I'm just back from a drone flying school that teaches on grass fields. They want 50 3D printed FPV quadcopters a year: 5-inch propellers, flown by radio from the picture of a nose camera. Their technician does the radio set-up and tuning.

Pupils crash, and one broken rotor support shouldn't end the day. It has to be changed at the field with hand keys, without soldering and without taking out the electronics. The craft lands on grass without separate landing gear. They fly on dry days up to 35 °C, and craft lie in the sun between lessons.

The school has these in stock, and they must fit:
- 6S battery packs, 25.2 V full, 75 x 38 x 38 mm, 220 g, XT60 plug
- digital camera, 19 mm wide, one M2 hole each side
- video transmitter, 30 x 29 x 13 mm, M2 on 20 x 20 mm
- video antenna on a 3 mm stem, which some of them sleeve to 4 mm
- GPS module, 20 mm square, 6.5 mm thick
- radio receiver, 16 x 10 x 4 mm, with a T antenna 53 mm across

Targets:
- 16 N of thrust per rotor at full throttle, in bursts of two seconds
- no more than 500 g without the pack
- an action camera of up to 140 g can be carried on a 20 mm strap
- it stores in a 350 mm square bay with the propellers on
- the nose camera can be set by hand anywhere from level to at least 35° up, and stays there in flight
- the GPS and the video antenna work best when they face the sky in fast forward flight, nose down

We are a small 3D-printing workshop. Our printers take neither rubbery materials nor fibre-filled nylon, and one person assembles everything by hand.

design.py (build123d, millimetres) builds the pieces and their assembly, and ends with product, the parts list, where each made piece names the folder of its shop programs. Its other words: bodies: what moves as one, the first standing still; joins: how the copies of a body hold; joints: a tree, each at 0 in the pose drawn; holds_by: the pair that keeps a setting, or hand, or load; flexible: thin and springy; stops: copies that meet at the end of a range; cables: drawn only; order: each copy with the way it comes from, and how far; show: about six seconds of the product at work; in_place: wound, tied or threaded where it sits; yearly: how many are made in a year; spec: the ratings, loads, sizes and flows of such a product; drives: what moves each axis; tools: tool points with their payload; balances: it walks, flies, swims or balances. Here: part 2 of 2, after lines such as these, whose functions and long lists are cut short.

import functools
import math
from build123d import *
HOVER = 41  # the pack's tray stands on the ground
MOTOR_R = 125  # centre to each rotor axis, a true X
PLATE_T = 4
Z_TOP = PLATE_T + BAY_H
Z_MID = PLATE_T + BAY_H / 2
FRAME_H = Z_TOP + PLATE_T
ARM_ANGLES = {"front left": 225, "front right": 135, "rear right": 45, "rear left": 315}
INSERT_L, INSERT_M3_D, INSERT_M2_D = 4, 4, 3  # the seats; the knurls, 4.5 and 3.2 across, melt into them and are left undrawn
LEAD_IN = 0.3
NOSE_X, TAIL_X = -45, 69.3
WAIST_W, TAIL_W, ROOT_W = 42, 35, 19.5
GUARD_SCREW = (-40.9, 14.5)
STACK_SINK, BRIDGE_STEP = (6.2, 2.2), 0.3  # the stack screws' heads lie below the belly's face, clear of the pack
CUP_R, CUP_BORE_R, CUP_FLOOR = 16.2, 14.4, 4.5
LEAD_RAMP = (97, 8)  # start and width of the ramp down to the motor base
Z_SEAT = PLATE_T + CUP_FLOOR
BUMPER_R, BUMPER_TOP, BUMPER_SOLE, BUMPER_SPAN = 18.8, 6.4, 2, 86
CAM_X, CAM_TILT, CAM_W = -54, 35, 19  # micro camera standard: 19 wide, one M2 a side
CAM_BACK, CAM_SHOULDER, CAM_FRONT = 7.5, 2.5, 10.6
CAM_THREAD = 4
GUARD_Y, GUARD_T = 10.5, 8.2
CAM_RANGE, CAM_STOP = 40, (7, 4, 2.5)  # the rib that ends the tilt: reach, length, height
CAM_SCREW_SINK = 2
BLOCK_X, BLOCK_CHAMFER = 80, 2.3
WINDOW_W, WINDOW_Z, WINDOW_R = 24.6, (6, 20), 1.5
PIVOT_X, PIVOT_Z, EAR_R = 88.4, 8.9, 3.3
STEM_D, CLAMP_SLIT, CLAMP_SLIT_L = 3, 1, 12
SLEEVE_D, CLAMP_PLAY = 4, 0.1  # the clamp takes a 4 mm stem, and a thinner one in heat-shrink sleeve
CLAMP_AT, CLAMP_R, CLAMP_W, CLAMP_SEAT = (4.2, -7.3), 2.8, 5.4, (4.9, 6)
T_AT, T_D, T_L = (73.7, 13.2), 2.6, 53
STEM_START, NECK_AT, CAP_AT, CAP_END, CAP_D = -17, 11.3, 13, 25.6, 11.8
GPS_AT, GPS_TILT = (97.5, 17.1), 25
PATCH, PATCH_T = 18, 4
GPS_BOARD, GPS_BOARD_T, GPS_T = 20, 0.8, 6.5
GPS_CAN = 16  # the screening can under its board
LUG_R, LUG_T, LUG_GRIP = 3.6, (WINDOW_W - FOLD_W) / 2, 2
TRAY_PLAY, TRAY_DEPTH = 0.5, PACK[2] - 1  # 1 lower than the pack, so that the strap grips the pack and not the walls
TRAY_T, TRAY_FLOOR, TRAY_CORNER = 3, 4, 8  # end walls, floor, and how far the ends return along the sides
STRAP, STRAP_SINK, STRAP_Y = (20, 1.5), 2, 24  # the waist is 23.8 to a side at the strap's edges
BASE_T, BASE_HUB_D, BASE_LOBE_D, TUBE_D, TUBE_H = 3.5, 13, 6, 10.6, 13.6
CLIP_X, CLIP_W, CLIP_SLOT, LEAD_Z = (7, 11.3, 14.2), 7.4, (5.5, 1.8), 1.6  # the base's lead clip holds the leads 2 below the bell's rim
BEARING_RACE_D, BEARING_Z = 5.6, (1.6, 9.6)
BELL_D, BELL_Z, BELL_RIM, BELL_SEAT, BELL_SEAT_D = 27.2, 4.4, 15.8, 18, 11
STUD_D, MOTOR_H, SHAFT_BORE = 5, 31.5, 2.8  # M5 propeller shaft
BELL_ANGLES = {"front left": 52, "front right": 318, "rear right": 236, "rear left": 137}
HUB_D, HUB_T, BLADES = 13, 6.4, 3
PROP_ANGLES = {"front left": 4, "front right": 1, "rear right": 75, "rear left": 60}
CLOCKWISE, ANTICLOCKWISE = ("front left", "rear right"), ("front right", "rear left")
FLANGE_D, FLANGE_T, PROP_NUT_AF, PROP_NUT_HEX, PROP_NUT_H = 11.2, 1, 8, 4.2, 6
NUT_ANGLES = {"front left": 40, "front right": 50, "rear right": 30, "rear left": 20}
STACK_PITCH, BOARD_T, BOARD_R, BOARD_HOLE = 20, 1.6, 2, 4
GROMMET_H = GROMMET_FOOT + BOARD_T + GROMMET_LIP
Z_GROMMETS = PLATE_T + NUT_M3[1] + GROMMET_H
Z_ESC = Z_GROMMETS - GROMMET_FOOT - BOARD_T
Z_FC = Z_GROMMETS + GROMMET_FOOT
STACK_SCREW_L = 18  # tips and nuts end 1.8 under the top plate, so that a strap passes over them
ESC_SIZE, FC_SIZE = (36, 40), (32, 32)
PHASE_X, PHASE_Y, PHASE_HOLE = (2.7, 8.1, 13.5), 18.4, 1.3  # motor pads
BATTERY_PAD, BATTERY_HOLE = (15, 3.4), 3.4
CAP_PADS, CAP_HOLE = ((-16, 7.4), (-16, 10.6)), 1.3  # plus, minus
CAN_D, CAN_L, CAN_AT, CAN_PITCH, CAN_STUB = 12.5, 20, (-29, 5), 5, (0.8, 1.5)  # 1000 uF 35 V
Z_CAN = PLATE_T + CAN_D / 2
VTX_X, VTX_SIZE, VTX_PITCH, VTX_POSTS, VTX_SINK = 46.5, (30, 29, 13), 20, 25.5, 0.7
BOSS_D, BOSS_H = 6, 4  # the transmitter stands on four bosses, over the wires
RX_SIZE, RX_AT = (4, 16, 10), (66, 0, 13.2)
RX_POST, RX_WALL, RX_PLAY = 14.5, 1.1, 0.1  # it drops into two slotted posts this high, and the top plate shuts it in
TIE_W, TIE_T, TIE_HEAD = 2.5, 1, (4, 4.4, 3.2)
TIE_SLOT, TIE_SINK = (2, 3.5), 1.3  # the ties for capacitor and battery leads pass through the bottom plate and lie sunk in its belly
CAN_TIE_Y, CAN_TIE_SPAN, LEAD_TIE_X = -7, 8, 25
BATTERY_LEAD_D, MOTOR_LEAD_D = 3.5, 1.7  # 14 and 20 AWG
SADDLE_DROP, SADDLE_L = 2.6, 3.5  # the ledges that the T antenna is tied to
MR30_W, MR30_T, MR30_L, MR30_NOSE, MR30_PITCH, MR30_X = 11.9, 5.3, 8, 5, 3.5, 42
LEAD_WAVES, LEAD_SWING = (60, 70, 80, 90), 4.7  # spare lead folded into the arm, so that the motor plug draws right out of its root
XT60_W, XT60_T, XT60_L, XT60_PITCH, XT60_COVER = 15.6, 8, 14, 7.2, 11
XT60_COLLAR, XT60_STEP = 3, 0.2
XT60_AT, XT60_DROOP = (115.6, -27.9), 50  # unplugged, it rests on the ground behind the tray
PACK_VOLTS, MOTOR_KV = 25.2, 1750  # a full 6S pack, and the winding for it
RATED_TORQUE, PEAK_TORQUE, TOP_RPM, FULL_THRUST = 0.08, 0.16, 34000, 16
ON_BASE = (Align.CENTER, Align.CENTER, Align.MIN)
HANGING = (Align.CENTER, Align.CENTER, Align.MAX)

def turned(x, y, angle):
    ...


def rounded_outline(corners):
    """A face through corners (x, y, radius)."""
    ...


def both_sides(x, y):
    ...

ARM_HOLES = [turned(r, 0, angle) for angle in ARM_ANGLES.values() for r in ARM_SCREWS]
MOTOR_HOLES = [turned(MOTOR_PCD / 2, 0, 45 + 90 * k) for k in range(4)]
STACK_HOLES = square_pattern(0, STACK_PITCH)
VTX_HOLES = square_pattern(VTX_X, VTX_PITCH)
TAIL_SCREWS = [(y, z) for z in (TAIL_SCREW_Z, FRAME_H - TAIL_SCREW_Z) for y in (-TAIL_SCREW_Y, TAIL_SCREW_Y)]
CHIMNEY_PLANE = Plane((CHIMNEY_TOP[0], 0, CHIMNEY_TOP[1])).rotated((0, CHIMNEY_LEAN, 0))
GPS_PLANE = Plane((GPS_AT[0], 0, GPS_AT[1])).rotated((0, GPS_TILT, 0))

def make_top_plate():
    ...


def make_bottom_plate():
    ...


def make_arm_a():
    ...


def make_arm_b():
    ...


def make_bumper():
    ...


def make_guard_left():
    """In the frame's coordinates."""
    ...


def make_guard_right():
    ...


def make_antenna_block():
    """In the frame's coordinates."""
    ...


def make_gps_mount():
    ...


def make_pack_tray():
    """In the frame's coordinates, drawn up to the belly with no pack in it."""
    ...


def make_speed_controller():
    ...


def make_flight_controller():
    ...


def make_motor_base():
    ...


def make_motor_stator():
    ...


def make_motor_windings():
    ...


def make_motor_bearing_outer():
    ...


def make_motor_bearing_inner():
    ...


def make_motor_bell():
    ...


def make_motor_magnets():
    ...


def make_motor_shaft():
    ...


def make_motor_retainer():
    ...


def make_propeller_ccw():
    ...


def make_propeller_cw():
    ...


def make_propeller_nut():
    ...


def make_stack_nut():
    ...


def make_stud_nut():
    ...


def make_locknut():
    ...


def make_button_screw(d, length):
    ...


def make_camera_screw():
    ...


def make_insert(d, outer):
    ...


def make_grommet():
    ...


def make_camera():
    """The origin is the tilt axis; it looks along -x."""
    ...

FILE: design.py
def make_camera_lens():
    with BuildPart() as lens:
        with BuildSketch(Plane.XY):
            with BuildLine():
                Polyline((0.1 - CAM_FRONT, 0), (0.8 - CAM_FRONT, 0), (0.8 - CAM_FRONT, 3.2))
                RadiusArc((0.8 - CAM_FRONT, 3.2), (0.1 - CAM_FRONT, 0), -8)
            make_face()
        revolve(axis=Axis.X)
    return lens.part


def make_video_transmitter():
    length, width, height = VTX_SIZE
    with BuildPart() as vtx:
        for z, thickness, inset in ((0, 2.6, 0), (2.6, 2, 3), (4.6, 3.2, 0), (7.8, 2, 3), (9.8, 2.6, 0)):  # heat spreaders and the boards between them
            with BuildSketch(Plane.XY.offset(z)):
                RectangleRounded(length - inset, width - inset, 2.2)
            extrude(amount=thickness)
        with GridLocations(VTX_POSTS, VTX_POSTS - 1, 2, 2):
            Cylinder(1.9, height, align=ON_BASE)
        with Locations((0, 0, height - 0.6)):
            Box(length - 6, 14, 0.6, align=ON_BASE)
        with Locations((0, 0, height - VTX_SINK)):
            with GridLocations(VTX_PITCH, VTX_PITCH, 2, 2):
                Cylinder(2, VTX_SINK, align=ON_BASE, mode=Mode.SUBTRACT)
                Hole(1.1)
    return vtx.part


def make_video_antenna():
    with BuildPart() as antenna:
        with BuildSketch(Plane.XZ):
            Polygon((0, STEM_START), (STEM_D / 2, STEM_START), (STEM_D / 2, -CLAMP_SLIT_L - 1), (SLEEVE_D / 2, -CLAMP_SLIT_L), (SLEEVE_D / 2, -1), (STEM_D / 2, -0.5),
                    (STEM_D / 2, NECK_AT - 1), (2.4, NECK_AT), (2.6, CAP_AT), (CAP_D / 2 - 1.4, CAP_AT), (CAP_D / 2, CAP_AT + 2.2),
                    (CAP_D / 2, CAP_END - 1.2), (CAP_D / 2 - 1.4, CAP_END), (0, CAP_END), align=None)
        revolve()
    return antenna.part


def make_receiver_antenna():
    """A T dipole along y, in clear sleeves."""
    with BuildPart() as antenna:
        with Locations(Plane.XZ):
            Cylinder(T_D / 2, T_L)
        chamfer(antenna.edges().filter_by(GeomType.CIRCLE), LEAD_IN)
    return antenna.part


def make_receiver():
    with BuildPart() as receiver:
        Box(*RX_SIZE)
        fillet(receiver.edges(), 1.2)
    return receiver.part


def make_cable_tie():
    with BuildPart() as tie:
        with BuildSketch(Plane.XZ):
            SlotCenterPoint((0, -SADDLE_DROP / 2), (0, 0), T_D + 2 * TIE_T)
        extrude(amount=TIE_W / 2, both=True)
        with Locations((0, (TIE_W - TIE_HEAD[1]) / 2, T_D / 2 + 0.2)):
            Box(*TIE_HEAD, align=ON_BASE)
            with Locations((0, 0, TIE_T)):  # the ratchet's slot
                Box(2 * TIE_T, TIE_W + 0.4, TIE_HEAD[2], align=ON_BASE, mode=Mode.SUBTRACT)
        with BuildSketch(Plane.XZ):
            SlotCenterPoint((0, -SADDLE_DROP / 2), (0, 0), T_D)
        extrude(amount=TIE_HEAD[1], both=True, mode=Mode.SUBTRACT)
    return tie.part


def plate_tie(loop, top):
    """A tie in the x-z plane, drawn round the face loop, with its head on top."""
    with BuildPart() as tie:
        with BuildSketch(Plane.XZ):
            add(loop)
            offset(amount=TIE_T)
        extrude(amount=TIE_W / 2, both=True)
        with Locations((0, 0, top + 0.2)):
            Box(*TIE_HEAD, align=ON_BASE)
            with Locations((0, 0, TIE_T)):  # the ratchet's slot
                Box(2 * TIE_T, TIE_W + 0.4, TIE_HEAD[2], align=ON_BASE, mode=Mode.SUBTRACT)
        with BuildSketch(Plane.XZ):
            add(loop)
        extrude(amount=TIE_W, both=True, mode=Mode.SUBTRACT)
    return tie.part


def make_capacitor_tie():
    r, half = CAN_D / 2, CAN_TIE_SPAN / 2
    touch = math.degrees(math.atan2(-r, half) + math.acos(r / math.hypot(r, half)))  # where the strap leaves the can
    x, z = turned(r, 0, touch)
    with BuildSketch() as loop:
        with BuildLine():
            Polyline((-x, Z_CAN + z), (-half, PLATE_T), (-half, TIE_SINK), (half, TIE_SINK), (half, PLATE_T), (x, Z_CAN + z))
            ThreePointArc((x, Z_CAN + z), (0, Z_CAN + r), (-x, Z_CAN + z))
        make_face()
    return plate_tie(loop.face(), Z_CAN + r)


def make_lead_tie():
    d, top = BATTERY_LEAD_D, PLATE_T + BATTERY_LEAD_D
    return plate_tie(rounded_outline([(-d, TIE_SINK, 0), (d, TIE_SINK, 0), (d, top, d / 2), (-d, top, d / 2)]), top)


def make_pack_strap():
    """In the frame's coordinates, round the tray and both plates."""
    bottom = STRAP_SINK - TRAY_DEPTH - TRAY_FLOOR
    loop = rounded_outline([(-STRAP_Y, bottom, 2), (STRAP_Y, bottom, 2), (STRAP_Y, FRAME_H, 2), (-STRAP_Y, FRAME_H, 2)])
    with BuildPart() as strap:
        with BuildSketch(Plane.YZ):
            add(loop)
            offset(amount=STRAP[1])
        extrude(amount=STRAP[0] / 2, both=True)
        with BuildSketch(Plane.YZ):
            add(loop)
        extrude(amount=STRAP[0], both=True, mode=Mode.SUBTRACT)
    return strap.part


def make_gps_module():
    with BuildPart() as gps:
        with BuildSketch():
            RectangleRounded(PATCH, PATCH, 1)
        extrude(amount=-PATCH_T)
        with Locations((0, 0, -PATCH_T)):
            Box(GPS_BOARD, GPS_BOARD, GPS_BOARD_T, align=HANGING)
            Box(GPS_CAN, GPS_CAN, GPS_T - PATCH_T, align=HANGING)
    return gps.part


def make_capacitor():
    """Along y; its leads, cut short, stand on the end at y = 0."""
    with BuildPart() as capacitor:
        with Locations(Plane.XZ):
            Cylinder(CAN_D / 2, CAN_L, align=ON_BASE)
        fillet(capacitor.edges().filter_by(GeomType.CIRCLE), 0.8)
        with Locations(Plane.XZ):
            with GridLocations(CAN_PITCH, 0, 2, 1):
                Cylinder(CAN_STUB[0] / 2, CAN_STUB[1], align=HANGING)
    return capacitor.part


def make_motor_plug():
    """MR30, on the motor's leads; it mates at x = 0 and its nose points to -x."""
    with BuildPart() as plug:
        with BuildSketch(Plane.YZ):
            SlotOverall(MR30_W, MR30_T)
        extrude(amount=MR30_L)
        with BuildSketch(Plane.YZ):
            SlotOverall(MR30_W - 1.4, MR30_T - 1.4)
            with GridLocations(MR30_PITCH, 0, 3, 1):
                Circle(1, mode=Mode.SUBTRACT)
        extrude(amount=-MR30_NOSE)
    return plug.part


def make_controller_plug():
    """MR30, on the speed controller's tails."""
    with BuildPart() as plug:
        with BuildSketch(Plane.YZ):
            SlotOverall(MR30_W, MR30_T)
        extrude(amount=-MR30_L - MR30_NOSE)
        with BuildSketch(Plane.YZ):
            SlotOverall(MR30_W - 1.3, MR30_T - 1.3)
            with GridLocations(MR30_PITCH, 0, 3, 1):
                Circle(1.01, mode=Mode.SUBTRACT)
        extrude(amount=-MR30_NOSE, mode=Mode.SUBTRACT)
    return plug.part


def xt60_outline(grow):
    w, t = XT60_W / 2 + grow, XT60_T / 2 + grow
    return rounded_outline([(w, -t, 0.6), (2.6 - w, -t, 0.6), (-w, 2.6 - t, 0.6), (-w, t - 2.6, 0.6), (2.6 - w, t, 0.6), (w, t, 0.6)])


def make_battery_plug():
    """XT60; its mouth points to +x."""
    collar, outside, inside = xt60_outline(XT60_STEP), xt60_outline(0), xt60_outline(-0.8)
    with BuildPart() as plug:
        with BuildSketch(Plane.YZ):
            add(outside)
        extrude(amount=XT60_L)
        fillet(plug.faces().sort_by(Axis.X)[-1].edges(), 0.4)
        with BuildSketch(Plane.YZ):
            add(collar)
        extrude(amount=XT60_COLLAR)
        with BuildSketch(Plane.YZ.offset(XT60_L)):
            add(inside)
            with GridLocations(XT60_PITCH, 0, 2, 1):
                Circle(1.75, mode=Mode.SUBTRACT)
        extrude(amount=-7.5, mode=Mode.SUBTRACT)
    return plug.part


def make_battery_plug_cover():
    outside = xt60_outline(XT60_STEP)
    with BuildPart() as cover:
        with BuildSketch(Plane.YZ):
            add(outside)
        extrude(amount=-XT60_COVER)
    return cover.part


# Places
FRAME = Pos(0, 0, HOVER)
ARMS = {name: FRAME * Rot(0, 0, angle) for name, angle in ARM_ANGLES.items()}
SEATS = {name: arm * Pos(MOTOR_R, 0, Z_SEAT) for name, arm in ARMS.items()}
AXES = {name: Pos(seat.position) for name, seat in SEATS.items()}
BELLS = [AXES[name] * Rot(0, 0, BELL_ANGLES[name]) for name in ARMS]
CAMERA = FRAME * Pos(CAM_X, 0, Z_MID) * Rot(0, CAM_TILT, 0)
ANTENNA = FRAME * CHIMNEY_PLANE.location
CLAMP = ANTENNA * Pos(CLAMP_AT[0], 0, CLAMP_AT[1]) * Rot(90, 0, 0)
GPS = FRAME * GPS_PLANE.location
XT60 = FRAME * Pos(XT60_AT[0], 0, XT60_AT[1]) * Rot(0, XT60_DROOP, 0)
FLIP, AFT = Rot(180, 0, 0), Rot(0, 90, 0)
SIDES = ((-1, Rot(90, 0, 0)), (1, Rot(-90, 0, 0)))

if __name__ == "__main__":
    arm_a, arm_b, bumper = make_arm_a(), make_arm_b(), make_bumper()
    base, stator, windings, bell = make_motor_base(), make_motor_stator(), make_motor_windings(), make_motor_bell()
    magnets, shaft, retainer = make_motor_magnets(), make_motor_shaft(), make_motor_retainer()
    outer_ring, inner_ring = make_motor_bearing_outer(), make_motor_bearing_inner()
    propeller_cw, propeller_ccw, propeller_nut = make_propeller_cw(), make_propeller_ccw(), make_propeller_nut()
    insert_m3, insert_m2 = make_insert(3, INSERT_M3_D), make_insert(2, INSERT_M2_D)
    arm_screw, motor_screw, stack_screw = make_button_screw(3, 8), make_button_screw(3, 10), make_button_screw(3, STACK_SCREW_L)
    guard_screw, vtx_screw, block_screw = make_button_screw(2, 25), make_button_screw(2, 16), make_button_screw(2, 14)
    gps_screw, clamp_screw, camera_screw = make_button_screw(2, 10), make_button_screw(2, 8), make_camera_screw()
    stud_nut, stack_nut, locknut, grommet, tie = make_stud_nut(), make_stack_nut(), make_locknut(), make_grommet(), make_cable_tie()
    motor_plug, controller_plug = make_motor_plug(), make_controller_plug()
    assembly = Compound(children=[
        FRAME * make_bottom_plate(),  # Bottom plate-1
        FRAME * Pos(0, 0, Z_TOP) * make_top_plate(),  # Top plate-1
        *[ARMS[name] * Pos(0, 0, PLATE_T) * arm_a for name in CLOCKWISE],  # Arm A
        *[ARMS[name] * Pos(0, 0, PLATE_T) * arm_b for name in ANTICLOCKWISE],  # Arm B
        *[arm * Pos(MOTOR_R, 0, PLATE_T) * bumper for arm in ARMS.values()],  # Bumper
        FRAME * make_guard_left(),  # Camera guard left-1
        FRAME * make_guard_right(),  # Camera guard right-1
        FRAME * make_antenna_block(),  # Antenna block-1
        GPS * make_gps_mount(),  # GPS mount-1
        FRAME * make_pack_tray(),  # Pack tray-1
        FRAME * Pos(0, 0, Z_ESC) * make_speed_controller(),  # Speed controller-1
        FRAME * Pos(0, 0, Z_FC) * make_flight_controller(),  # Flight controller-1
        *[seat * base for seat in SEATS.values()],  # Motor base
        *[seat * stator for seat in SEATS.values()],  # Motor stator
        *[seat * windings for seat in SEATS.values()],  # Motor windings
        *[seat * Pos(0, 0, z) * outer_ring for seat in SEATS.values() for z in BEARING_Z],  # Motor bearing outer ring
        *[seat * Pos(0, 0, z) * inner_ring for seat in SEATS.values() for z in BEARING_Z],  # Motor bearing inner ring
        *[place * bell for place in BELLS],  # Motor bell
        *[place * magnets for place in BELLS],  # Motor magnet ring
        *[place * shaft for place in BELLS],  # Motor shaft
        *[place * retainer for place in BELLS],  # Motor shaft retainer
        *[AXES[name] * Pos(0, 0, BELL_SEAT) * Rot(0, 0, PROP_ANGLES[name]) * propeller_cw for name in CLOCKWISE],  # Propeller CW
        *[AXES[name] * Pos(0, 0, BELL_SEAT) * Rot(0, 0, PROP_ANGLES[name]) * propeller_ccw for name in ANTICLOCKWISE],  # Propeller CCW
        *[AXES[name] * Pos(0, 0, BELL_SEAT + HUB_T) * Rot(0, 0, NUT_ANGLES[name]) * propeller_nut for name in ARMS],  # Propeller nut
        CAMERA * make_camera(),  # Camera-1
        CAMERA * make_camera_lens(),  # Camera lens-1
        FRAME * Pos(VTX_X, 0, PLATE_T + BOSS_H) * make_video_transmitter(),  # Video transmitter-1
        ANTENNA * make_video_antenna(),  # Video antenna-1
        FRAME * Pos(RX_AT) * make_receiver(),  # Receiver-1
        FRAME * Pos(T_AT[0], 0, T_AT[1]) * make_receiver_antenna(),  # Receiver antenna-1
        *[FRAME * Pos(T_AT[0], side * (WINDOW_W - TIE_W) / 2, T_AT[1]) * Rot(0, 0, 90 - 90 * side) * tie for side, _ in SIDES],  # Cable tie
        GPS * make_gps_module(),  # GPS module-1
        FRAME * Pos(*CAN_AT, Z_CAN) * make_capacitor(),  # Capacitor-1
        FRAME * Pos(CAN_AT[0], CAN_TIE_Y) * make_capacitor_tie(),  # Capacitor tie-1
        FRAME * Pos(LEAD_TIE_X, 0) * Rot(0, 0, 90) * make_lead_tie(),  # Battery lead tie-1
        FRAME * make_pack_strap(),  # Pack strap-1
        *[arm * Pos(MR30_X, 0, Z_MID) * motor_plug for arm in ARMS.values()],  # Motor plug
        *[arm * Pos(MR30_X, 0, Z_MID) * controller_plug for arm in ARMS.values()],  # Controller plug
        XT60 * make_battery_plug(),  # Battery plug-1
        XT60 * make_battery_plug_cover(),  # Battery plug cover-1
        *[FRAME * Pos(x, y, z) * turn * insert_m3 for z, turn in ((PLATE_T, FLIP), (Z_TOP, Rot())) for x, y in ARM_HOLES],  # Insert M3
        *[FRAME * Pos(x, y, PLATE_T) * insert_m2 for x, y in both_sides(*GUARD_SCREW)],  # Insert M2
        *[FRAME * Pos(x, y, PLATE_T + BOSS_H) * insert_m2 for x, y in VTX_HOLES],  # Insert M2
        *[FRAME * Pos(TAIL_X, y, z) * AFT * insert_m2 for y, z in TAIL_SCREWS],  # Insert M2
        *[FRAME * Pos(x, y, z) * turn * arm_screw for z, turn in ((0, FLIP), (FRAME_H, Rot())) for x, y in ARM_HOLES],  # Arm screw
        *[seat * Pos(x, y, -CUP_FLOOR - BUMPER_SOLE) * FLIP * motor_screw for seat in SEATS.values() for x, y in MOTOR_HOLES],  # Motor screw
        *[FRAME * Pos(x, y, STACK_SINK[1]) * FLIP * stack_screw for x, y in STACK_HOLES],  # Stack screw
        *[FRAME * Pos(x, y, PLATE_T) * stud_nut for x, y in STACK_HOLES],  # Stud nut
        *[FRAME * Pos(x, y, Z_GROMMETS + GROMMET_H) * stack_nut for x, y in STACK_HOLES],  # Stack nut
        *[FRAME * Pos(x, y, Z_GROMMETS) * turn * grommet for turn in (FLIP, Rot()) for x, y in STACK_HOLES],  # Grommet
        *[FRAME * Pos(x, y, FRAME_H) * guard_screw for x, y in both_sides(*GUARD_SCREW)],  # Guard screw
        *[CAMERA * Pos(0, side * (GUARD_Y + GUARD_T - CAM_SCREW_SINK)) * turn * camera_screw for side, turn in SIDES],  # Camera screw
        *[FRAME * Pos(x, y, PLATE_T + BOSS_H + VTX_SIZE[2] - VTX_SINK) * vtx_screw for x, y in VTX_HOLES],  # Transmitter screw
        *[FRAME * Pos(BLOCK_X, y, z) * AFT * block_screw for y, z in TAIL_SCREWS],  # Block screw
        *[FRAME * Pos(PIVOT_X, side * TAIL_W / 2, PIVOT_Z) * turn * gps_screw for side, turn in SIDES],  # GPS screw
        *[FRAME * Pos(PIVOT_X, side * (WINDOW_W / 2 - LUG_GRIP), PIVOT_Z) * Rot(0, GPS_TILT, 0) * turn * FLIP * locknut for side, turn in SIDES],  # Locknut
        CLAMP * Pos(0, 0, CLAMP_W / 2) * clamp_screw,  # Clamp screw-1
        CLAMP * Pos(0, 0, -CLAMP_W / 2) * FLIP * locknut,  # Locknut-3
    ])


def copies(piece, first, last=None):
    return [f"{piece}-{k}" for k in range(first, (last or first) + 1)]


def place(x, y, z):
    return [x, y, z + HOVER]


def way(location, *direction):
    return list(Plane(location).from_local_coords(direction) - location.position)


def stop(x, y, z, *direction):
    """A point of a cable on the frame, and its direction there."""
    return ["frame", place(x, y, z), list(Vector(direction).normalized())]


def stop_on(location, x, y, z, *direction, body="frame"):
    return [body, list(Plane(location).from_local_coords((x, y, z))), way(location, *Vector(direction).normalized())]


def cable(d, colour, *stops):
    return {"d": d, "finish": f"{colour} silicone", "through": list(stops)}


def motor_leads(arm):
    """From the windings through the base's clip, in half circles along the arm, to the plug."""
    waves = []
    for n, x in enumerate(LEAD_WAVES[::-1]):
        waves += [(x, LEAD_SWING * (-1) ** n, FORE), (x - (LEAD_WAVES[1] - LEAD_WAVES[0]) / 2, 0, (-0.1, -(-1) ** n, 0))]
    pitch = MOTOR_LEAD_D + 0.05
    return [cable(MOTOR_LEAD_D, "black", stop_on(arm, MOTOR_R - 8.3, pitch * k, Z_SEAT + 3.3, -1, 0, -1),
                  *[stop_on(arm, MOTOR_R - x, pitch * k, Z_SEAT + LEAD_Z, *FORE) for x in (CLIP_X[1], CLIP_X[2] + 2)],
                  stop_on(arm, LEAD_RAMP[0] + 2, pitch * k - 1, Z_MID - 0.7 + 0.7 * k, -1, 0.2, 0.2),
                  *[stop_on(arm, x, y, Z_MID + pitch * k, *heading) for x, y, heading in waves[:-1]],
                  stop_on(arm, MR30_X + MR30_L, MR30_PITCH * k, Z_MID, *FORE)) for k in (-1, 0, 1)]


def controller_tails(angle):
    """From a plug at an arm's root to its three pads."""
    sx, sy = (math.copysign(1, v) for v in turned(1, 0, angle))
    on_pad = Z_ESC + BOARD_T + 0.9
    bends = ([(12.5, 20.2, 13.2, -1, -0.25, 0), (PHASE_X[0], PHASE_Y, on_pad, -1, -0.1, -0.3)],
             [(15, 18.3, 12.5, -1, -0.1, -0.15), (PHASE_X[1], PHASE_Y, on_pad, -1, 0, -0.3)],
             [(18.5, 16.6, 11.3, -1, 0.05, -0.35), (PHASE_X[2], PHASE_Y, on_pad, -1, 0.4, 0)])
    runs = [[(*turned(MR30_X - MR30_NOSE - MR30_L, MR30_PITCH * k, 45), Z_MID, -1, -1, 0), *rest] for k, rest in zip((1, 0, -1), bends)]
    return [cable(MOTOR_LEAD_D, "black", *[stop(sx * x, sy * y, z, sx * i, sy * j, k) for x, y, z, i, j, k in run]) for run in runs]


def tapped(d, pitch, start, end, male=False):
    return {"male": male, "d": d, "pitch": pitch, "from": list(start), "to": list(end)}


def m2_screw(length, finish):
    return {"bought": f"button head socket screw M2 x {length}", "material": "steel", "finish": finish, "grams": round(0.08 + 0.02 * length, 2),
            "threads": [tapped(2, 0.4, (0, 0, 0), (0, 0, -length), True)]}


def step(put, direction=None, travel=30):
    return {"put": put, "from": list(direction), "travel": travel} if direction else {"put": put}


ARM_COPIES = dict(zip(CLOCKWISE + ANTICLOCKWISE, copies("Arm A", 1, 2) + copies("Arm B", 1, 2)))
PROPELLERS = dict(zip(CLOCKWISE + ANTICLOCKWISE, copies("Propeller CW", 1, 2) + copies("Propeller CCW", 1, 2)))
NUMBERED = list(enumerate(ARMS, 1))
UP, DOWN, FORE, REAR, LEFT, RIGHT = (0, 0, 1), (0, 0, -1), (-1, 0, 0), (1, 0, 0), (0, -1, 0), (0, 1, 0)
Z_UNDER_VTX, Z_BATTERY_LEADS = PLATE_T + BOSS_H / 2, PLATE_T + BATTERY_LEAD_D / 2
Z_OVER_RX, Z_OVER_FC = RX_AT[2] + RX_SIZE[2] / 2 + 0.8, Z_FC + BOARD_T + 4
Z_ESC_SOCKET, Z_FC_SOCKET, Z_FC_UNDER = Z_ESC + BOARD_T + 1.5, Z_FC + BOARD_T + 1.5, Z_FC - 1.5
VTX_FRONT, VTX_REAR = VTX_X - VTX_SIZE[0] / 2, VTX_X + VTX_SIZE[0] / 2
MOTOR = f"brushless outrunner motor 2207, {MOTOR_KV} KV, {PACK_VOLTS} V 36 A, shaft M5"
CAMERA_UNIT = "digital FPV micro camera 19 mm, 5 V 1 W"


def stator_parts(n):
    return [f"Motor base-{n}", f"Motor stator-{n}", f"Motor windings-{n}", *copies("Motor bearing outer ring", 2 * n - 1, 2 * n)]


def rotor_parts(n):
    return [f"Motor bell-{n}", f"Motor magnet ring-{n}", f"Motor shaft-{n}", f"Motor shaft retainer-{n}", *copies("Motor bearing inner ring", 2 * n - 1, 2 * n)]


def arm_inserts(n, top):
    return copies("Insert M3", 8 * top + 2 * n - 1, 8 * top + 2 * n)


def arm_steps(n, name):
    return [step([ARM_COPIES[name]]), step(arm_inserts(n, False), DOWN, 10), step(arm_inserts(n, True), UP, 10),
            step(stator_parts(n) + rotor_parts(n), UP), step([f"Bumper-{n}"], DOWN, 15), step(copies("Motor screw", 4 * n - 3, 4 * n), DOWN, 15)]


def fit_arm(n, name):
    """The motor plug, fed through the arm and drawn out of its root on the spare lead, is mated in the open; then the arm slides home over the pair."""
    outward = way(ARMS[name], 1, 0, 0)
    return [{"group": f"{name} arm", "steps": arm_steps(n, name)}, step([f"Motor plug-{n}"], outward, 10), step([f"@{name} arm"], outward, 35),
            step(copies("Arm screw", 2 * n - 1, 2 * n), DOWN, 15)]


product = {
    "name": "Quadcopter, 5 inch",
    "yearly": 50,
    "pieces": {
        # The printers take neither TPU nor filled nylon: the arms and the crash parts are dyed PA12, the toughest grade and the one that bears the motors' heat
        "Bottom plate": {"folder": "bottom_plate", "material": "ASA", "finish": "#2b2c2e plastic"},
        "Top plate": {"folder": "top_plate", "material": "ASA", "finish": "#2b2c2e plastic"},
        "Arm A": {"folder": "arm_a", "material": "PA12", "finish": "#56595b plastic"},
        "Arm B": {"folder": "arm_b", "material": "PA12", "finish": "#56595b plastic"},
        "Bumper": {"folder": "bumper", "material": "PA12", "finish": "#12702f plastic"},
        "Camera guard left": {"folder": "guard_left", "material": "PA12", "finish": "#12702f plastic"},
        "Camera guard right": {"folder": "guard_right", "material": "PA12", "finish": "#12702f plastic"},
        "Antenna block": {"folder": "antenna_block", "material": "PA12", "finish": "#12702f plastic"},
        "GPS mount": {"folder": "gps_mount", "material": "PA12", "finish": "#12702f plastic"},
        "Pack tray": {"folder": "pack_tray", "material": "PA12", "finish": "#12702f plastic"},
        "Speed controller": {"folder": "speed_controller", "material": "FR4", "finish": "black solder mask"},
        "Flight controller": {"folder": "flight_controller", "material": "FR4", "finish": "black solder mask"},
        "Motor base": {"bought": MOTOR, "material": "aluminium 7075", "finish": "dark grey paint", "grams": 2.4,
                       "threads": [tapped(3, 0.5, (x, y, 0), (x, y, BASE_T)) for x, y in MOTOR_HOLES]},
        "Motor stator": {"bought": MOTOR, "material": "silicon steel", "finish": "#4d6b4a paint", "grams": 8.3},
        "Motor windings": {"bought": MOTOR, "material": "copper", "finish": "copper", "grams": 6},
        "Motor bearing outer ring": {"bought": MOTOR, "material": "bearing steel", "finish": "steel", "grams": 0.7},
        "Motor bearing inner ring": {"bought": MOTOR, "material": "bearing steel", "finish": "steel", "grams": 0.3},
        "Motor bell": {"bought": MOTOR, "material": "aluminium 7075", "finish": "dark grey anodised", "grams": 2.8},
        "Motor magnet ring": {"bought": MOTOR, "material": "steel and NdFeB", "finish": "steel", "grams": 7.3},
        "Motor shaft": {"bought": MOTOR, "material": "titanium", "finish": "steel", "grams": 1.3,
                        "threads": [tapped(5, 0.8, (0, 0, BELL_SEAT + 4), (0, 0, MOTOR_H), True)]},
        "Motor shaft retainer": {"bought": MOTOR, "material": "steel", "finish": "blackened steel", "grams": 0.4},
        "Propeller CW": {"bought": "three-blade propeller 5 x 4, clockwise, bore 5", "material": "PC", "finish": "#6a6d70 clear", "grams": 3.7},
        "Propeller CCW": {"bought": "three-blade propeller 5 x 4, anticlockwise, bore 5", "material": "PC", "finish": "#6a6d70 clear", "grams": 3.7},
        "Propeller nut": {"bought": "flanged nylon-insert nut M5", "material": "steel", "finish": "zinc steel", "grams": 1.7,
                          "threads": [tapped(5, 0.8, (0, 0, 0), (0, 0, PROP_NUT_H))]},
        "Camera": {"bought": CAMERA_UNIT, "material": "aluminium and plastic", "finish": "black plastic", "grams": 7,
                   "threads": [tapped(2, 0.4, (0, side * CAM_W / 2, 0), (0, side * (CAM_W / 2 - CAM_THREAD), 0)) for side, _ in SIDES]},
        "Camera lens": {"bought": CAMERA_UNIT, "material": "glass", "finish": "#10141c plastic", "grams": 0.1},
        "Video transmitter": {"bought": "digital video transmitter 5.8 GHz, 7.4 to 26 V, 6 W", "material": "aluminium", "finish": "aluminium", "grams": 19},

        "Video antenna": {"bought": "video antenna 5.8 GHz on a 3 mm coaxial stem, sleeved to 4 mm", "material": "plastic", "finish": "black plastic", "grams": 2.5},
        "Receiver": {"bought": "radio receiver 2.4 GHz, 5 V 0.3 W, in heat-shrink sleeve", "material": "FR4", "finish": "black plastic", "grams": 1},
        "Receiver antenna": {"bought": "T antenna 2.4 GHz", "material": "plastic", "finish": "light grey plastic", "grams": 1},
        "Cable tie": {"bought": "cable tie 2.5 x 100, nylon, 80 N", "material": "pa66", "finish": "black plastic", "grams": 0.1, "flexible": True},
        "Capacitor tie": {"bought": "cable tie 2.5 x 100, nylon, 80 N, round the capacitor", "material": "pa66", "finish": "black plastic", "grams": 0.2, "flexible": True},
        "Battery lead tie": {"bought": "cable tie 2.5 x 100, nylon, 80 N, round the battery leads", "material": "pa66", "finish": "black plastic", "grams": 0.15, "flexible": True},
        "Pack strap": {"bought": "hook-and-loop battery strap 20 x 400, nylon", "material": "pa66", "finish": "black plastic", "grams": 10, "flexible": True},
        "GPS module": {"bought": "GPS module with 18 mm patch antenna, 5 V 0.2 W", "material": "ceramic", "finish": "#3d3739 paint", "grams": 7.5},
        "Capacitor": {"bought": "low-ESR electrolytic capacitor 1000 uF 35 V", "material": "aluminium", "finish": "black plastic", "grams": 4.2},
        "Motor plug": {"bought": "MR30 three-pole socket, female, 15 A steady, 30 A peak", "material": "nylon and brass", "finish": "yellow plastic", "grams": 1.2},
        "Controller plug": {"bought": "MR30 three-pole plug, male, 15 A steady, 30 A peak", "material": "nylon and brass", "finish": "yellow plastic", "grams": 1.2},
        "Battery plug": {"bought": "XT60 battery connector with cover, 60 A", "material": "nylon and brass", "finish": "#dba521 plastic", "grams": 3.4},
        "Battery plug cover": {"bought": "XT60 battery connector with cover, 60 A", "material": "nylon", "finish": "#2e3033 plastic", "grams": 1},
        "Insert M3": {"bought": "INSERT M3x4"},
        "Insert M2": {"bought": "INSERT M2x4"},
        "Arm screw": {"bought": "ISO7380 M3x8", "finish": "stainless steel"},
        "Motor screw": {"bought": "ISO7380 M3x10"},
        "Stack screw": {"bought": f"ISO7380 M3x{STACK_SCREW_L}"},
        "Stud nut": {"bought": "ISO4032 M3"},
        "Stack nut": {"bought": "ISO10511 M3"},
        "Grommet": {"bought": "anti-vibration grommet M3 for a 4 mm hole", "material": "silicone", "finish": "#5a2624 rubber", "grams": 0.11},
        "Guard screw": m2_screw(25, "blackened steel"),
        "Camera screw": {"bought": "socket cap screw M2 x 10 with a nylon thread-lock patch", "material": "steel", "finish": "blackened steel", "grams": 0.35,
                         "threads": [tapped(2, 0.4, (0, 0, 0), (0, 0, -10), True)]},
        "Transmitter screw": m2_screw(16, "steel"),
        "Block screw": m2_screw(14, "steel"),
        "GPS screw": m2_screw(10, "steel"),
        "Clamp screw": m2_screw(8, "steel"),
        "Locknut": {"bought": "ISO10511 M2"},
    },
    "bodies": {
        "frame": ["Bottom plate-1"],
        **{f"{name} rotor": [*rotor_parts(n), PROPELLERS[name], f"Propeller nut-{n}"] for n, name in NUMBERED},
        "camera": ["Camera-1", "Camera lens-1", *copies("Camera screw", 1, 2)],
    },
    "joins": [
        *[[insert, ARM_COPIES[name], "press"] for n, name in NUMBERED for top in (False, True) for insert in arm_inserts(n, top)],
        *[[insert, "Bottom plate-1", "press"] for insert in copies("Insert M2", 1, 8)],
        *[[insert, "Top plate-1", "press"] for insert in copies("Insert M2", 9, 10)],
        *[[f"Controller plug-{n}", f"Motor plug-{n}", "press"] for n, _ in NUMBERED],
        *[[tie, held, "tie"] for tie in copies("Cable tie", 1, 2) for held in ("Receiver antenna-1", "Antenna block-1")],
        ["Antenna block-1", "Video antenna-1", "clamp"],
        ["GPS module-1", "GPS mount-1", "snap"],
        *[["Capacitor tie-1", held, "tie"] for held in ("Capacitor-1", "Bottom plate-1")],
        ["Battery lead tie-1", "Bottom plate-1", "tie"],  # it takes the pull on the battery plug off the solder joints
        *[["Pack strap-1", held, "tie"] for held in ("Pack tray-1", "Top plate-1")],
    ],
    "joints": [
        *[{"name": f"{name} rotor", "type": "hinge", "on": "frame", "moves": f"{name} rotor", "at": list(SEATS[name].position), "axis": [0, 0, 1]} for name in ARMS],
        {"name": "camera tilt", "type": "hinge", "on": "frame", "moves": "camera", "at": list(CAMERA.position), "axis": [0, 1, 0],
         "range": [-CAM_TILT, CAM_RANGE - CAM_TILT], "holds_by": ["Camera guard left-1", "Camera-1"]},
    ],
    "stops": [{"joint": "camera tilt", "at": end - CAM_TILT, "between": ["Camera-1", "Camera guard left-1"]} for end in (0, CAM_RANGE)],
    # Direct drive: 5.5 mN m/A, 14.7 A steady and 29 A peak. A propeller takes 0.02 N m in the hover, and 0.16 N m at 34,000 rpm for 16 N of thrust.
    # That is full throttle on a full pack: 19.5 V of back-EMF and 29 A through 0.19 ohm (winding, bridge and the pack's sag). The flight controller caps the speed there.
    "drives": [{"joint": f"{name} rotor", "by": [f"Motor stator-{n}", f"Motor bell-{n}"], "rated": RATED_TORQUE, "peak": PEAK_TORQUE, "speed": 6 * TOP_RPM} for n, name in NUMBERED],
    # The pilot's pack, about 75 x 38 x 38, lies in its tray under the flat belly between the arm screws, on the side of its plug and away from the propellers; the pack strap goes round tray and waist, and over an action camera.
    "tools": [{"on": "Bottom plate-1", "at": place(0, 0, 0), "payload_kg": 0.22}, {"on": "Top plate-1", "at": place(0, 0, FRAME_H), "payload_kg": 0.14}],
    "balances": True,
    # Battery rail: 6S pack of 1,300 mAh, 22.2 to 25.2 V, from the XT60 plug by two 14 AWG leads to the speed controller, its surge diode and, by two 18 AWG leads, its capacitor.
    #   It gives about 20 A over a flight, 40 A with all four drives at their rated torque, and 117 A in bursts of two seconds, which warm the XT60's contacts by 20 K.
    #   Each motor, 14.7 A steady and 29 A in those bursts: one of the speed controller's four bridges (40 V, 40 A transistors), three 20 AWG tails, an MR30 plug pair and three leads inside the arm.
    #   Flight controller: eight-core ribbon with battery, two grounds, current sense and four throttle signals.
    # 9 V rail, 1 A, from the flight controller: video transmitter, four cores with its serial port; it feeds the camera and the video antenna by coaxial leads.
    # 5 V rail, 1 A, from the flight controller: receiver and GPS, four cores each with a serial port; a coaxial lead joins the receiver to its T antenna.
    # 10 V rail, on the speed controller: the four gate drivers.
    # 3.3 V rails, on each board: processors, gyro, barometer and log memory.
    # There is no brake, encoder or stop button: the radio's arming switch or loss of signal cuts the drives, and pulling the XT60 plug isolates them.
    "cables": [
        *[lead for arm in ARMS.values() for lead in motor_leads(arm)],
        *[tail for angle in ARM_ANGLES.values() for tail in controller_tails(angle)],
        *[cable(BATTERY_LEAD_D, colour, stop_on(XT60, -XT60_COVER, side * XT60_PITCH / 2, 0, *FORE), stop(BLOCK_X, side * 3, Z_BATTERY_LEADS, -1, 0, 0.1),
                *[stop(x, side * BATTERY_LEAD_D / 2, Z_BATTERY_LEADS, *FORE) for x in (VTX_REAR, VTX_FRONT, LEAD_TIE_X - TIE_W / 2)],
                stop(BATTERY_PAD[0], side * BATTERY_PAD[1], Z_ESC - BATTERY_LEAD_D / 2, *FORE)) for side, colour in ((1, "red"), (-1, "black"))],
        *[cable(2, colour, stop(CAN_AT[0] + side * CAN_PITCH / 2, CAN_AT[1] + 0.5, Z_CAN, *RIGHT), stop(*crest, Z_MID - 1, 1, 0, 0.1), stop(*pad, Z_ESC + BOARD_T + 1, 1, -0.5, -0.6))
          for side, crest, pad, colour in zip((1, -1), ((-21.5, 9.5), (-23.5, 13)), CAP_PADS, ("red", "black"))],
        *[cable(0.9, colour, stop(-ESC_SIZE[0] / 2, 3.5 - k, Z_ESC_SOCKET, *FORE), stop(-ESC_SIZE[0] / 2 - 3.2, 3.5 - k, (Z_ESC_SOCKET + Z_FC_SOCKET) / 2, *UP),
                stop(-ESC_SIZE[0] / 2, 3.5 - k, Z_FC_SOCKET, *REAR), stop(-FC_SIZE[0] / 2, 3.5 - k, Z_FC_SOCKET, *REAR))
          for k, colour in enumerate(("red", "black", "yellow", "black", "blue", "blue", "blue", "blue"))],
        *[cable(0.9, colour, stop(FC_SIZE[0] / 2, k - 1.5, Z_FC_SOCKET, *REAR), stop(VTX_FRONT, k - 1.5, Z_MID + 1.2, *REAR))
          for k, colour in enumerate(("red", "black", "white", "grey"))],
        *[cable(0.8, colour, stop(FC_SIZE[0] / 2, k - 3.5, Z_FC_UNDER, *REAR), stop(LEAD_TIE_X - 1, 0.8 * k - 11, Z_UNDER_VTX + 3, 1, -1, -0.6),
                *[stop(x, 0.8 * k - 16, Z_UNDER_VTX, *REAR) for x in (VTX_FRONT + 3, VTX_REAR - 2)],
                stop(RX_AT[0] + 1.2 - 0.8 * (3 - k), -13.5, Z_MID - 1, 0.3, 0.3, 1), stop(RX_AT[0] + 1.2 - 0.8 * (3 - k), -RX_SIZE[1] / 2, RX_POST + 1.7, *RIGHT))
          for k, colour in enumerate(("red", "black", "yellow", "green"))],
        *[cable(0.8, colour, stop(FC_SIZE[0] / 2, k + 0.5, Z_FC_UNDER, *REAR), stop(LEAD_TIE_X, 0.8 * k + 4, Z_FC_UNDER - 2, 1, 0, -0.7),
                *[stop(x, 0.8 * k + 4, Z_UNDER_VTX, *REAR) for x in (VTX_FRONT, VTX_REAR - 1.5)], stop(VTX_REAR + 1, 0.8 * k + 3, Z_MID - 4, 0, -0.2, 1),
                stop(VTX_REAR + 1, 0.8 * k + 1.3, Z_OVER_RX - 2.5, *UP), stop(RX_AT[0] - 1, 0.8 * k + 1.3, Z_OVER_RX, *REAR), stop(TAIL_X, 0.8 * k + 1.3, Z_OVER_RX, *REAR),
                stop(BLOCK_X, 0.8 * k + 4.2, Z_MID + 4.6, 1, 0.1, -0.2), stop_on(GPS, -GPS_CAN / 2, 0.8 * k + 4.6, 0.9 - GPS_T, *REAR))
          for k, colour in enumerate(("red", "black", "white", "grey"))],
        cable(1.6, "black", stop_on(CAMERA, CAM_BACK, 0, 6, *REAR, body="camera"), stop(CAN_AT[0] - 8, 3, Z_MID + 2, 1, 0.4, 0.6), stop(CAN_AT[0] + 2, 5.3, Z_OVER_FC, *REAR),
              stop(FC_SIZE[0] / 2 + 4, 5.3, Z_OVER_FC, *REAR), stop(VTX_FRONT, 5.3, Z_OVER_FC, *REAR)),
        cable(1.2, "black", stop_on(ANTENNA, 0, 0, STEM_START, *DOWN), stop(T_AT[0], 0, WINDOW_Z[1] - 1.8, *FORE), stop(TAIL_X, 0, Z_OVER_RX, *FORE), stop(VTX_REAR, 0, Z_OVER_RX, *FORE)),
        cable(1.1, "grey", stop(RX_AT[0] + RX_SIZE[0] / 2, -4, T_AT[1] + 3, *REAR), stop(T_AT[0] + 2.5, -5.5, T_AT[1] + 2.5, 1, -0.1, -0.3),  # a loop of slack
              stop(BLOCK_X - 0.5, -2.8, T_AT[1] + 0.7, *RIGHT), stop(T_AT[0] + T_D / 2, 0, T_AT[1], *FORE)),
    ],
    # The speed controller comes with its five plugs and its capacitor soldered on, and all are laid on the bare plate from above; the arms and the block then go on over them.
    # Screws that run into brass or aluminium go in with a thread lock that is safe on plastics; the propeller nuts, all right-handed, hold by their nylon inserts.
    "order": [
        step(["Bottom plate-1"]), step(copies("Insert M2", 1, 6), UP, 10), step(copies("Insert M2", 7, 8), REAR, 10),
        step(copies("Stack screw", 1, 4), DOWN), step(copies("Stud nut", 1, 4), UP),
        {"group": "speed controller", "steps": [step(["Speed controller-1"]), step(copies("Grommet", 1, 4), DOWN, 10)]},
        step(["@speed controller"], UP), step(copies("Controller plug", 1, 4), UP), step(["Capacitor-1"], UP), step(["Battery plug-1", "Battery plug cover-1"], UP),
        {"put": ["Capacitor tie-1", "Battery lead tie-1"], "in_place": "tied"},
        *[item for n, name in NUMBERED for item in fit_arm(n, name)],
        {"group": "flight controller", "steps": [step(["Flight controller-1"]), step(copies("Grommet", 5, 8), UP, 10)]},
        step(["@flight controller"], UP), step(copies("Stack nut", 1, 4), UP),
        step(["Video transmitter-1"], UP), step(copies("Transmitter screw", 1, 4), UP),
        {"group": "camera unit", "steps": [step(["Camera-1", "Camera lens-1"]), step(["Camera guard left-1"], LEFT, 15), step(["Camera guard right-1"], RIGHT, 15),
                                           step(["Camera screw-1"], LEFT, 15), step(["Camera screw-2"], RIGHT, 15)]},
        step(["@camera unit"], UP, 35),
        {"group": "tail", "steps": [step(["Antenna block-1"]), step(["Receiver antenna-1"], LEFT, 50), {"put": copies("Cable tie", 1, 2), "in_place": "tied"},
                                    step(["Video antenna-1"], way(ANTENNA, *UP), 25), step(["Clamp screw-1"], LEFT, 15), step(["Locknut-3"], RIGHT, 15)]},
        step(["@tail"], UP), step(copies("Block screw", 1, 2), REAR, 25), step(["Receiver-1"], UP, 25),
        {"group": "lid", "steps": [step(["Top plate-1"]), step(copies("Insert M2", 9, 10), REAR, 10)]},
        step(["@lid"], UP, 20), step(copies("Arm screw", 9, 16), UP, 15), step(copies("Guard screw", 1, 2), UP), step(copies("Block screw", 3, 4), REAR, 25),
        step(["Pack tray-1"], DOWN, 50), {"put": ["Pack strap-1"], "in_place": "tied"},
        {"group": "GPS", "steps": [step(["GPS mount-1"]), step(["Locknut-1"], RIGHT, 5), step(["Locknut-2"], LEFT, 5), step(["GPS module-1"], way(GPS, *FORE), 25)]},
        step(["@GPS"], REAR), step(["GPS screw-1"], LEFT, 15), step(["GPS screw-2"], RIGHT, 15),
        step(list(PROPELLERS.values()), UP, 20), step(copies("Propeller nut", 1, 4), UP, 15),
    ],
    "show": [
        {"move": {"camera tilt": -CAM_TILT}, "seconds": 0.8},
        {"move": {"camera tilt": 0}, "seconds": 0.8},
        {"move": {f"{name} rotor": -360 if name in CLOCKWISE else 360 for name in ARMS}, "seconds": 1.4},
        {"move": {f"{name} rotor": -2880 if name in CLOCKWISE else 2880 for name in ARMS}, "seconds": 3, "steady": True},
    ],
    "spec": {
        "grams": 470,
        "volts": PACK_VOLTS,
        "loads": [{"on": f"Motor base-{n}", "newtons": FULL_THRUST, "way": list(UP)} for n, _ in NUMBERED],
    },
}
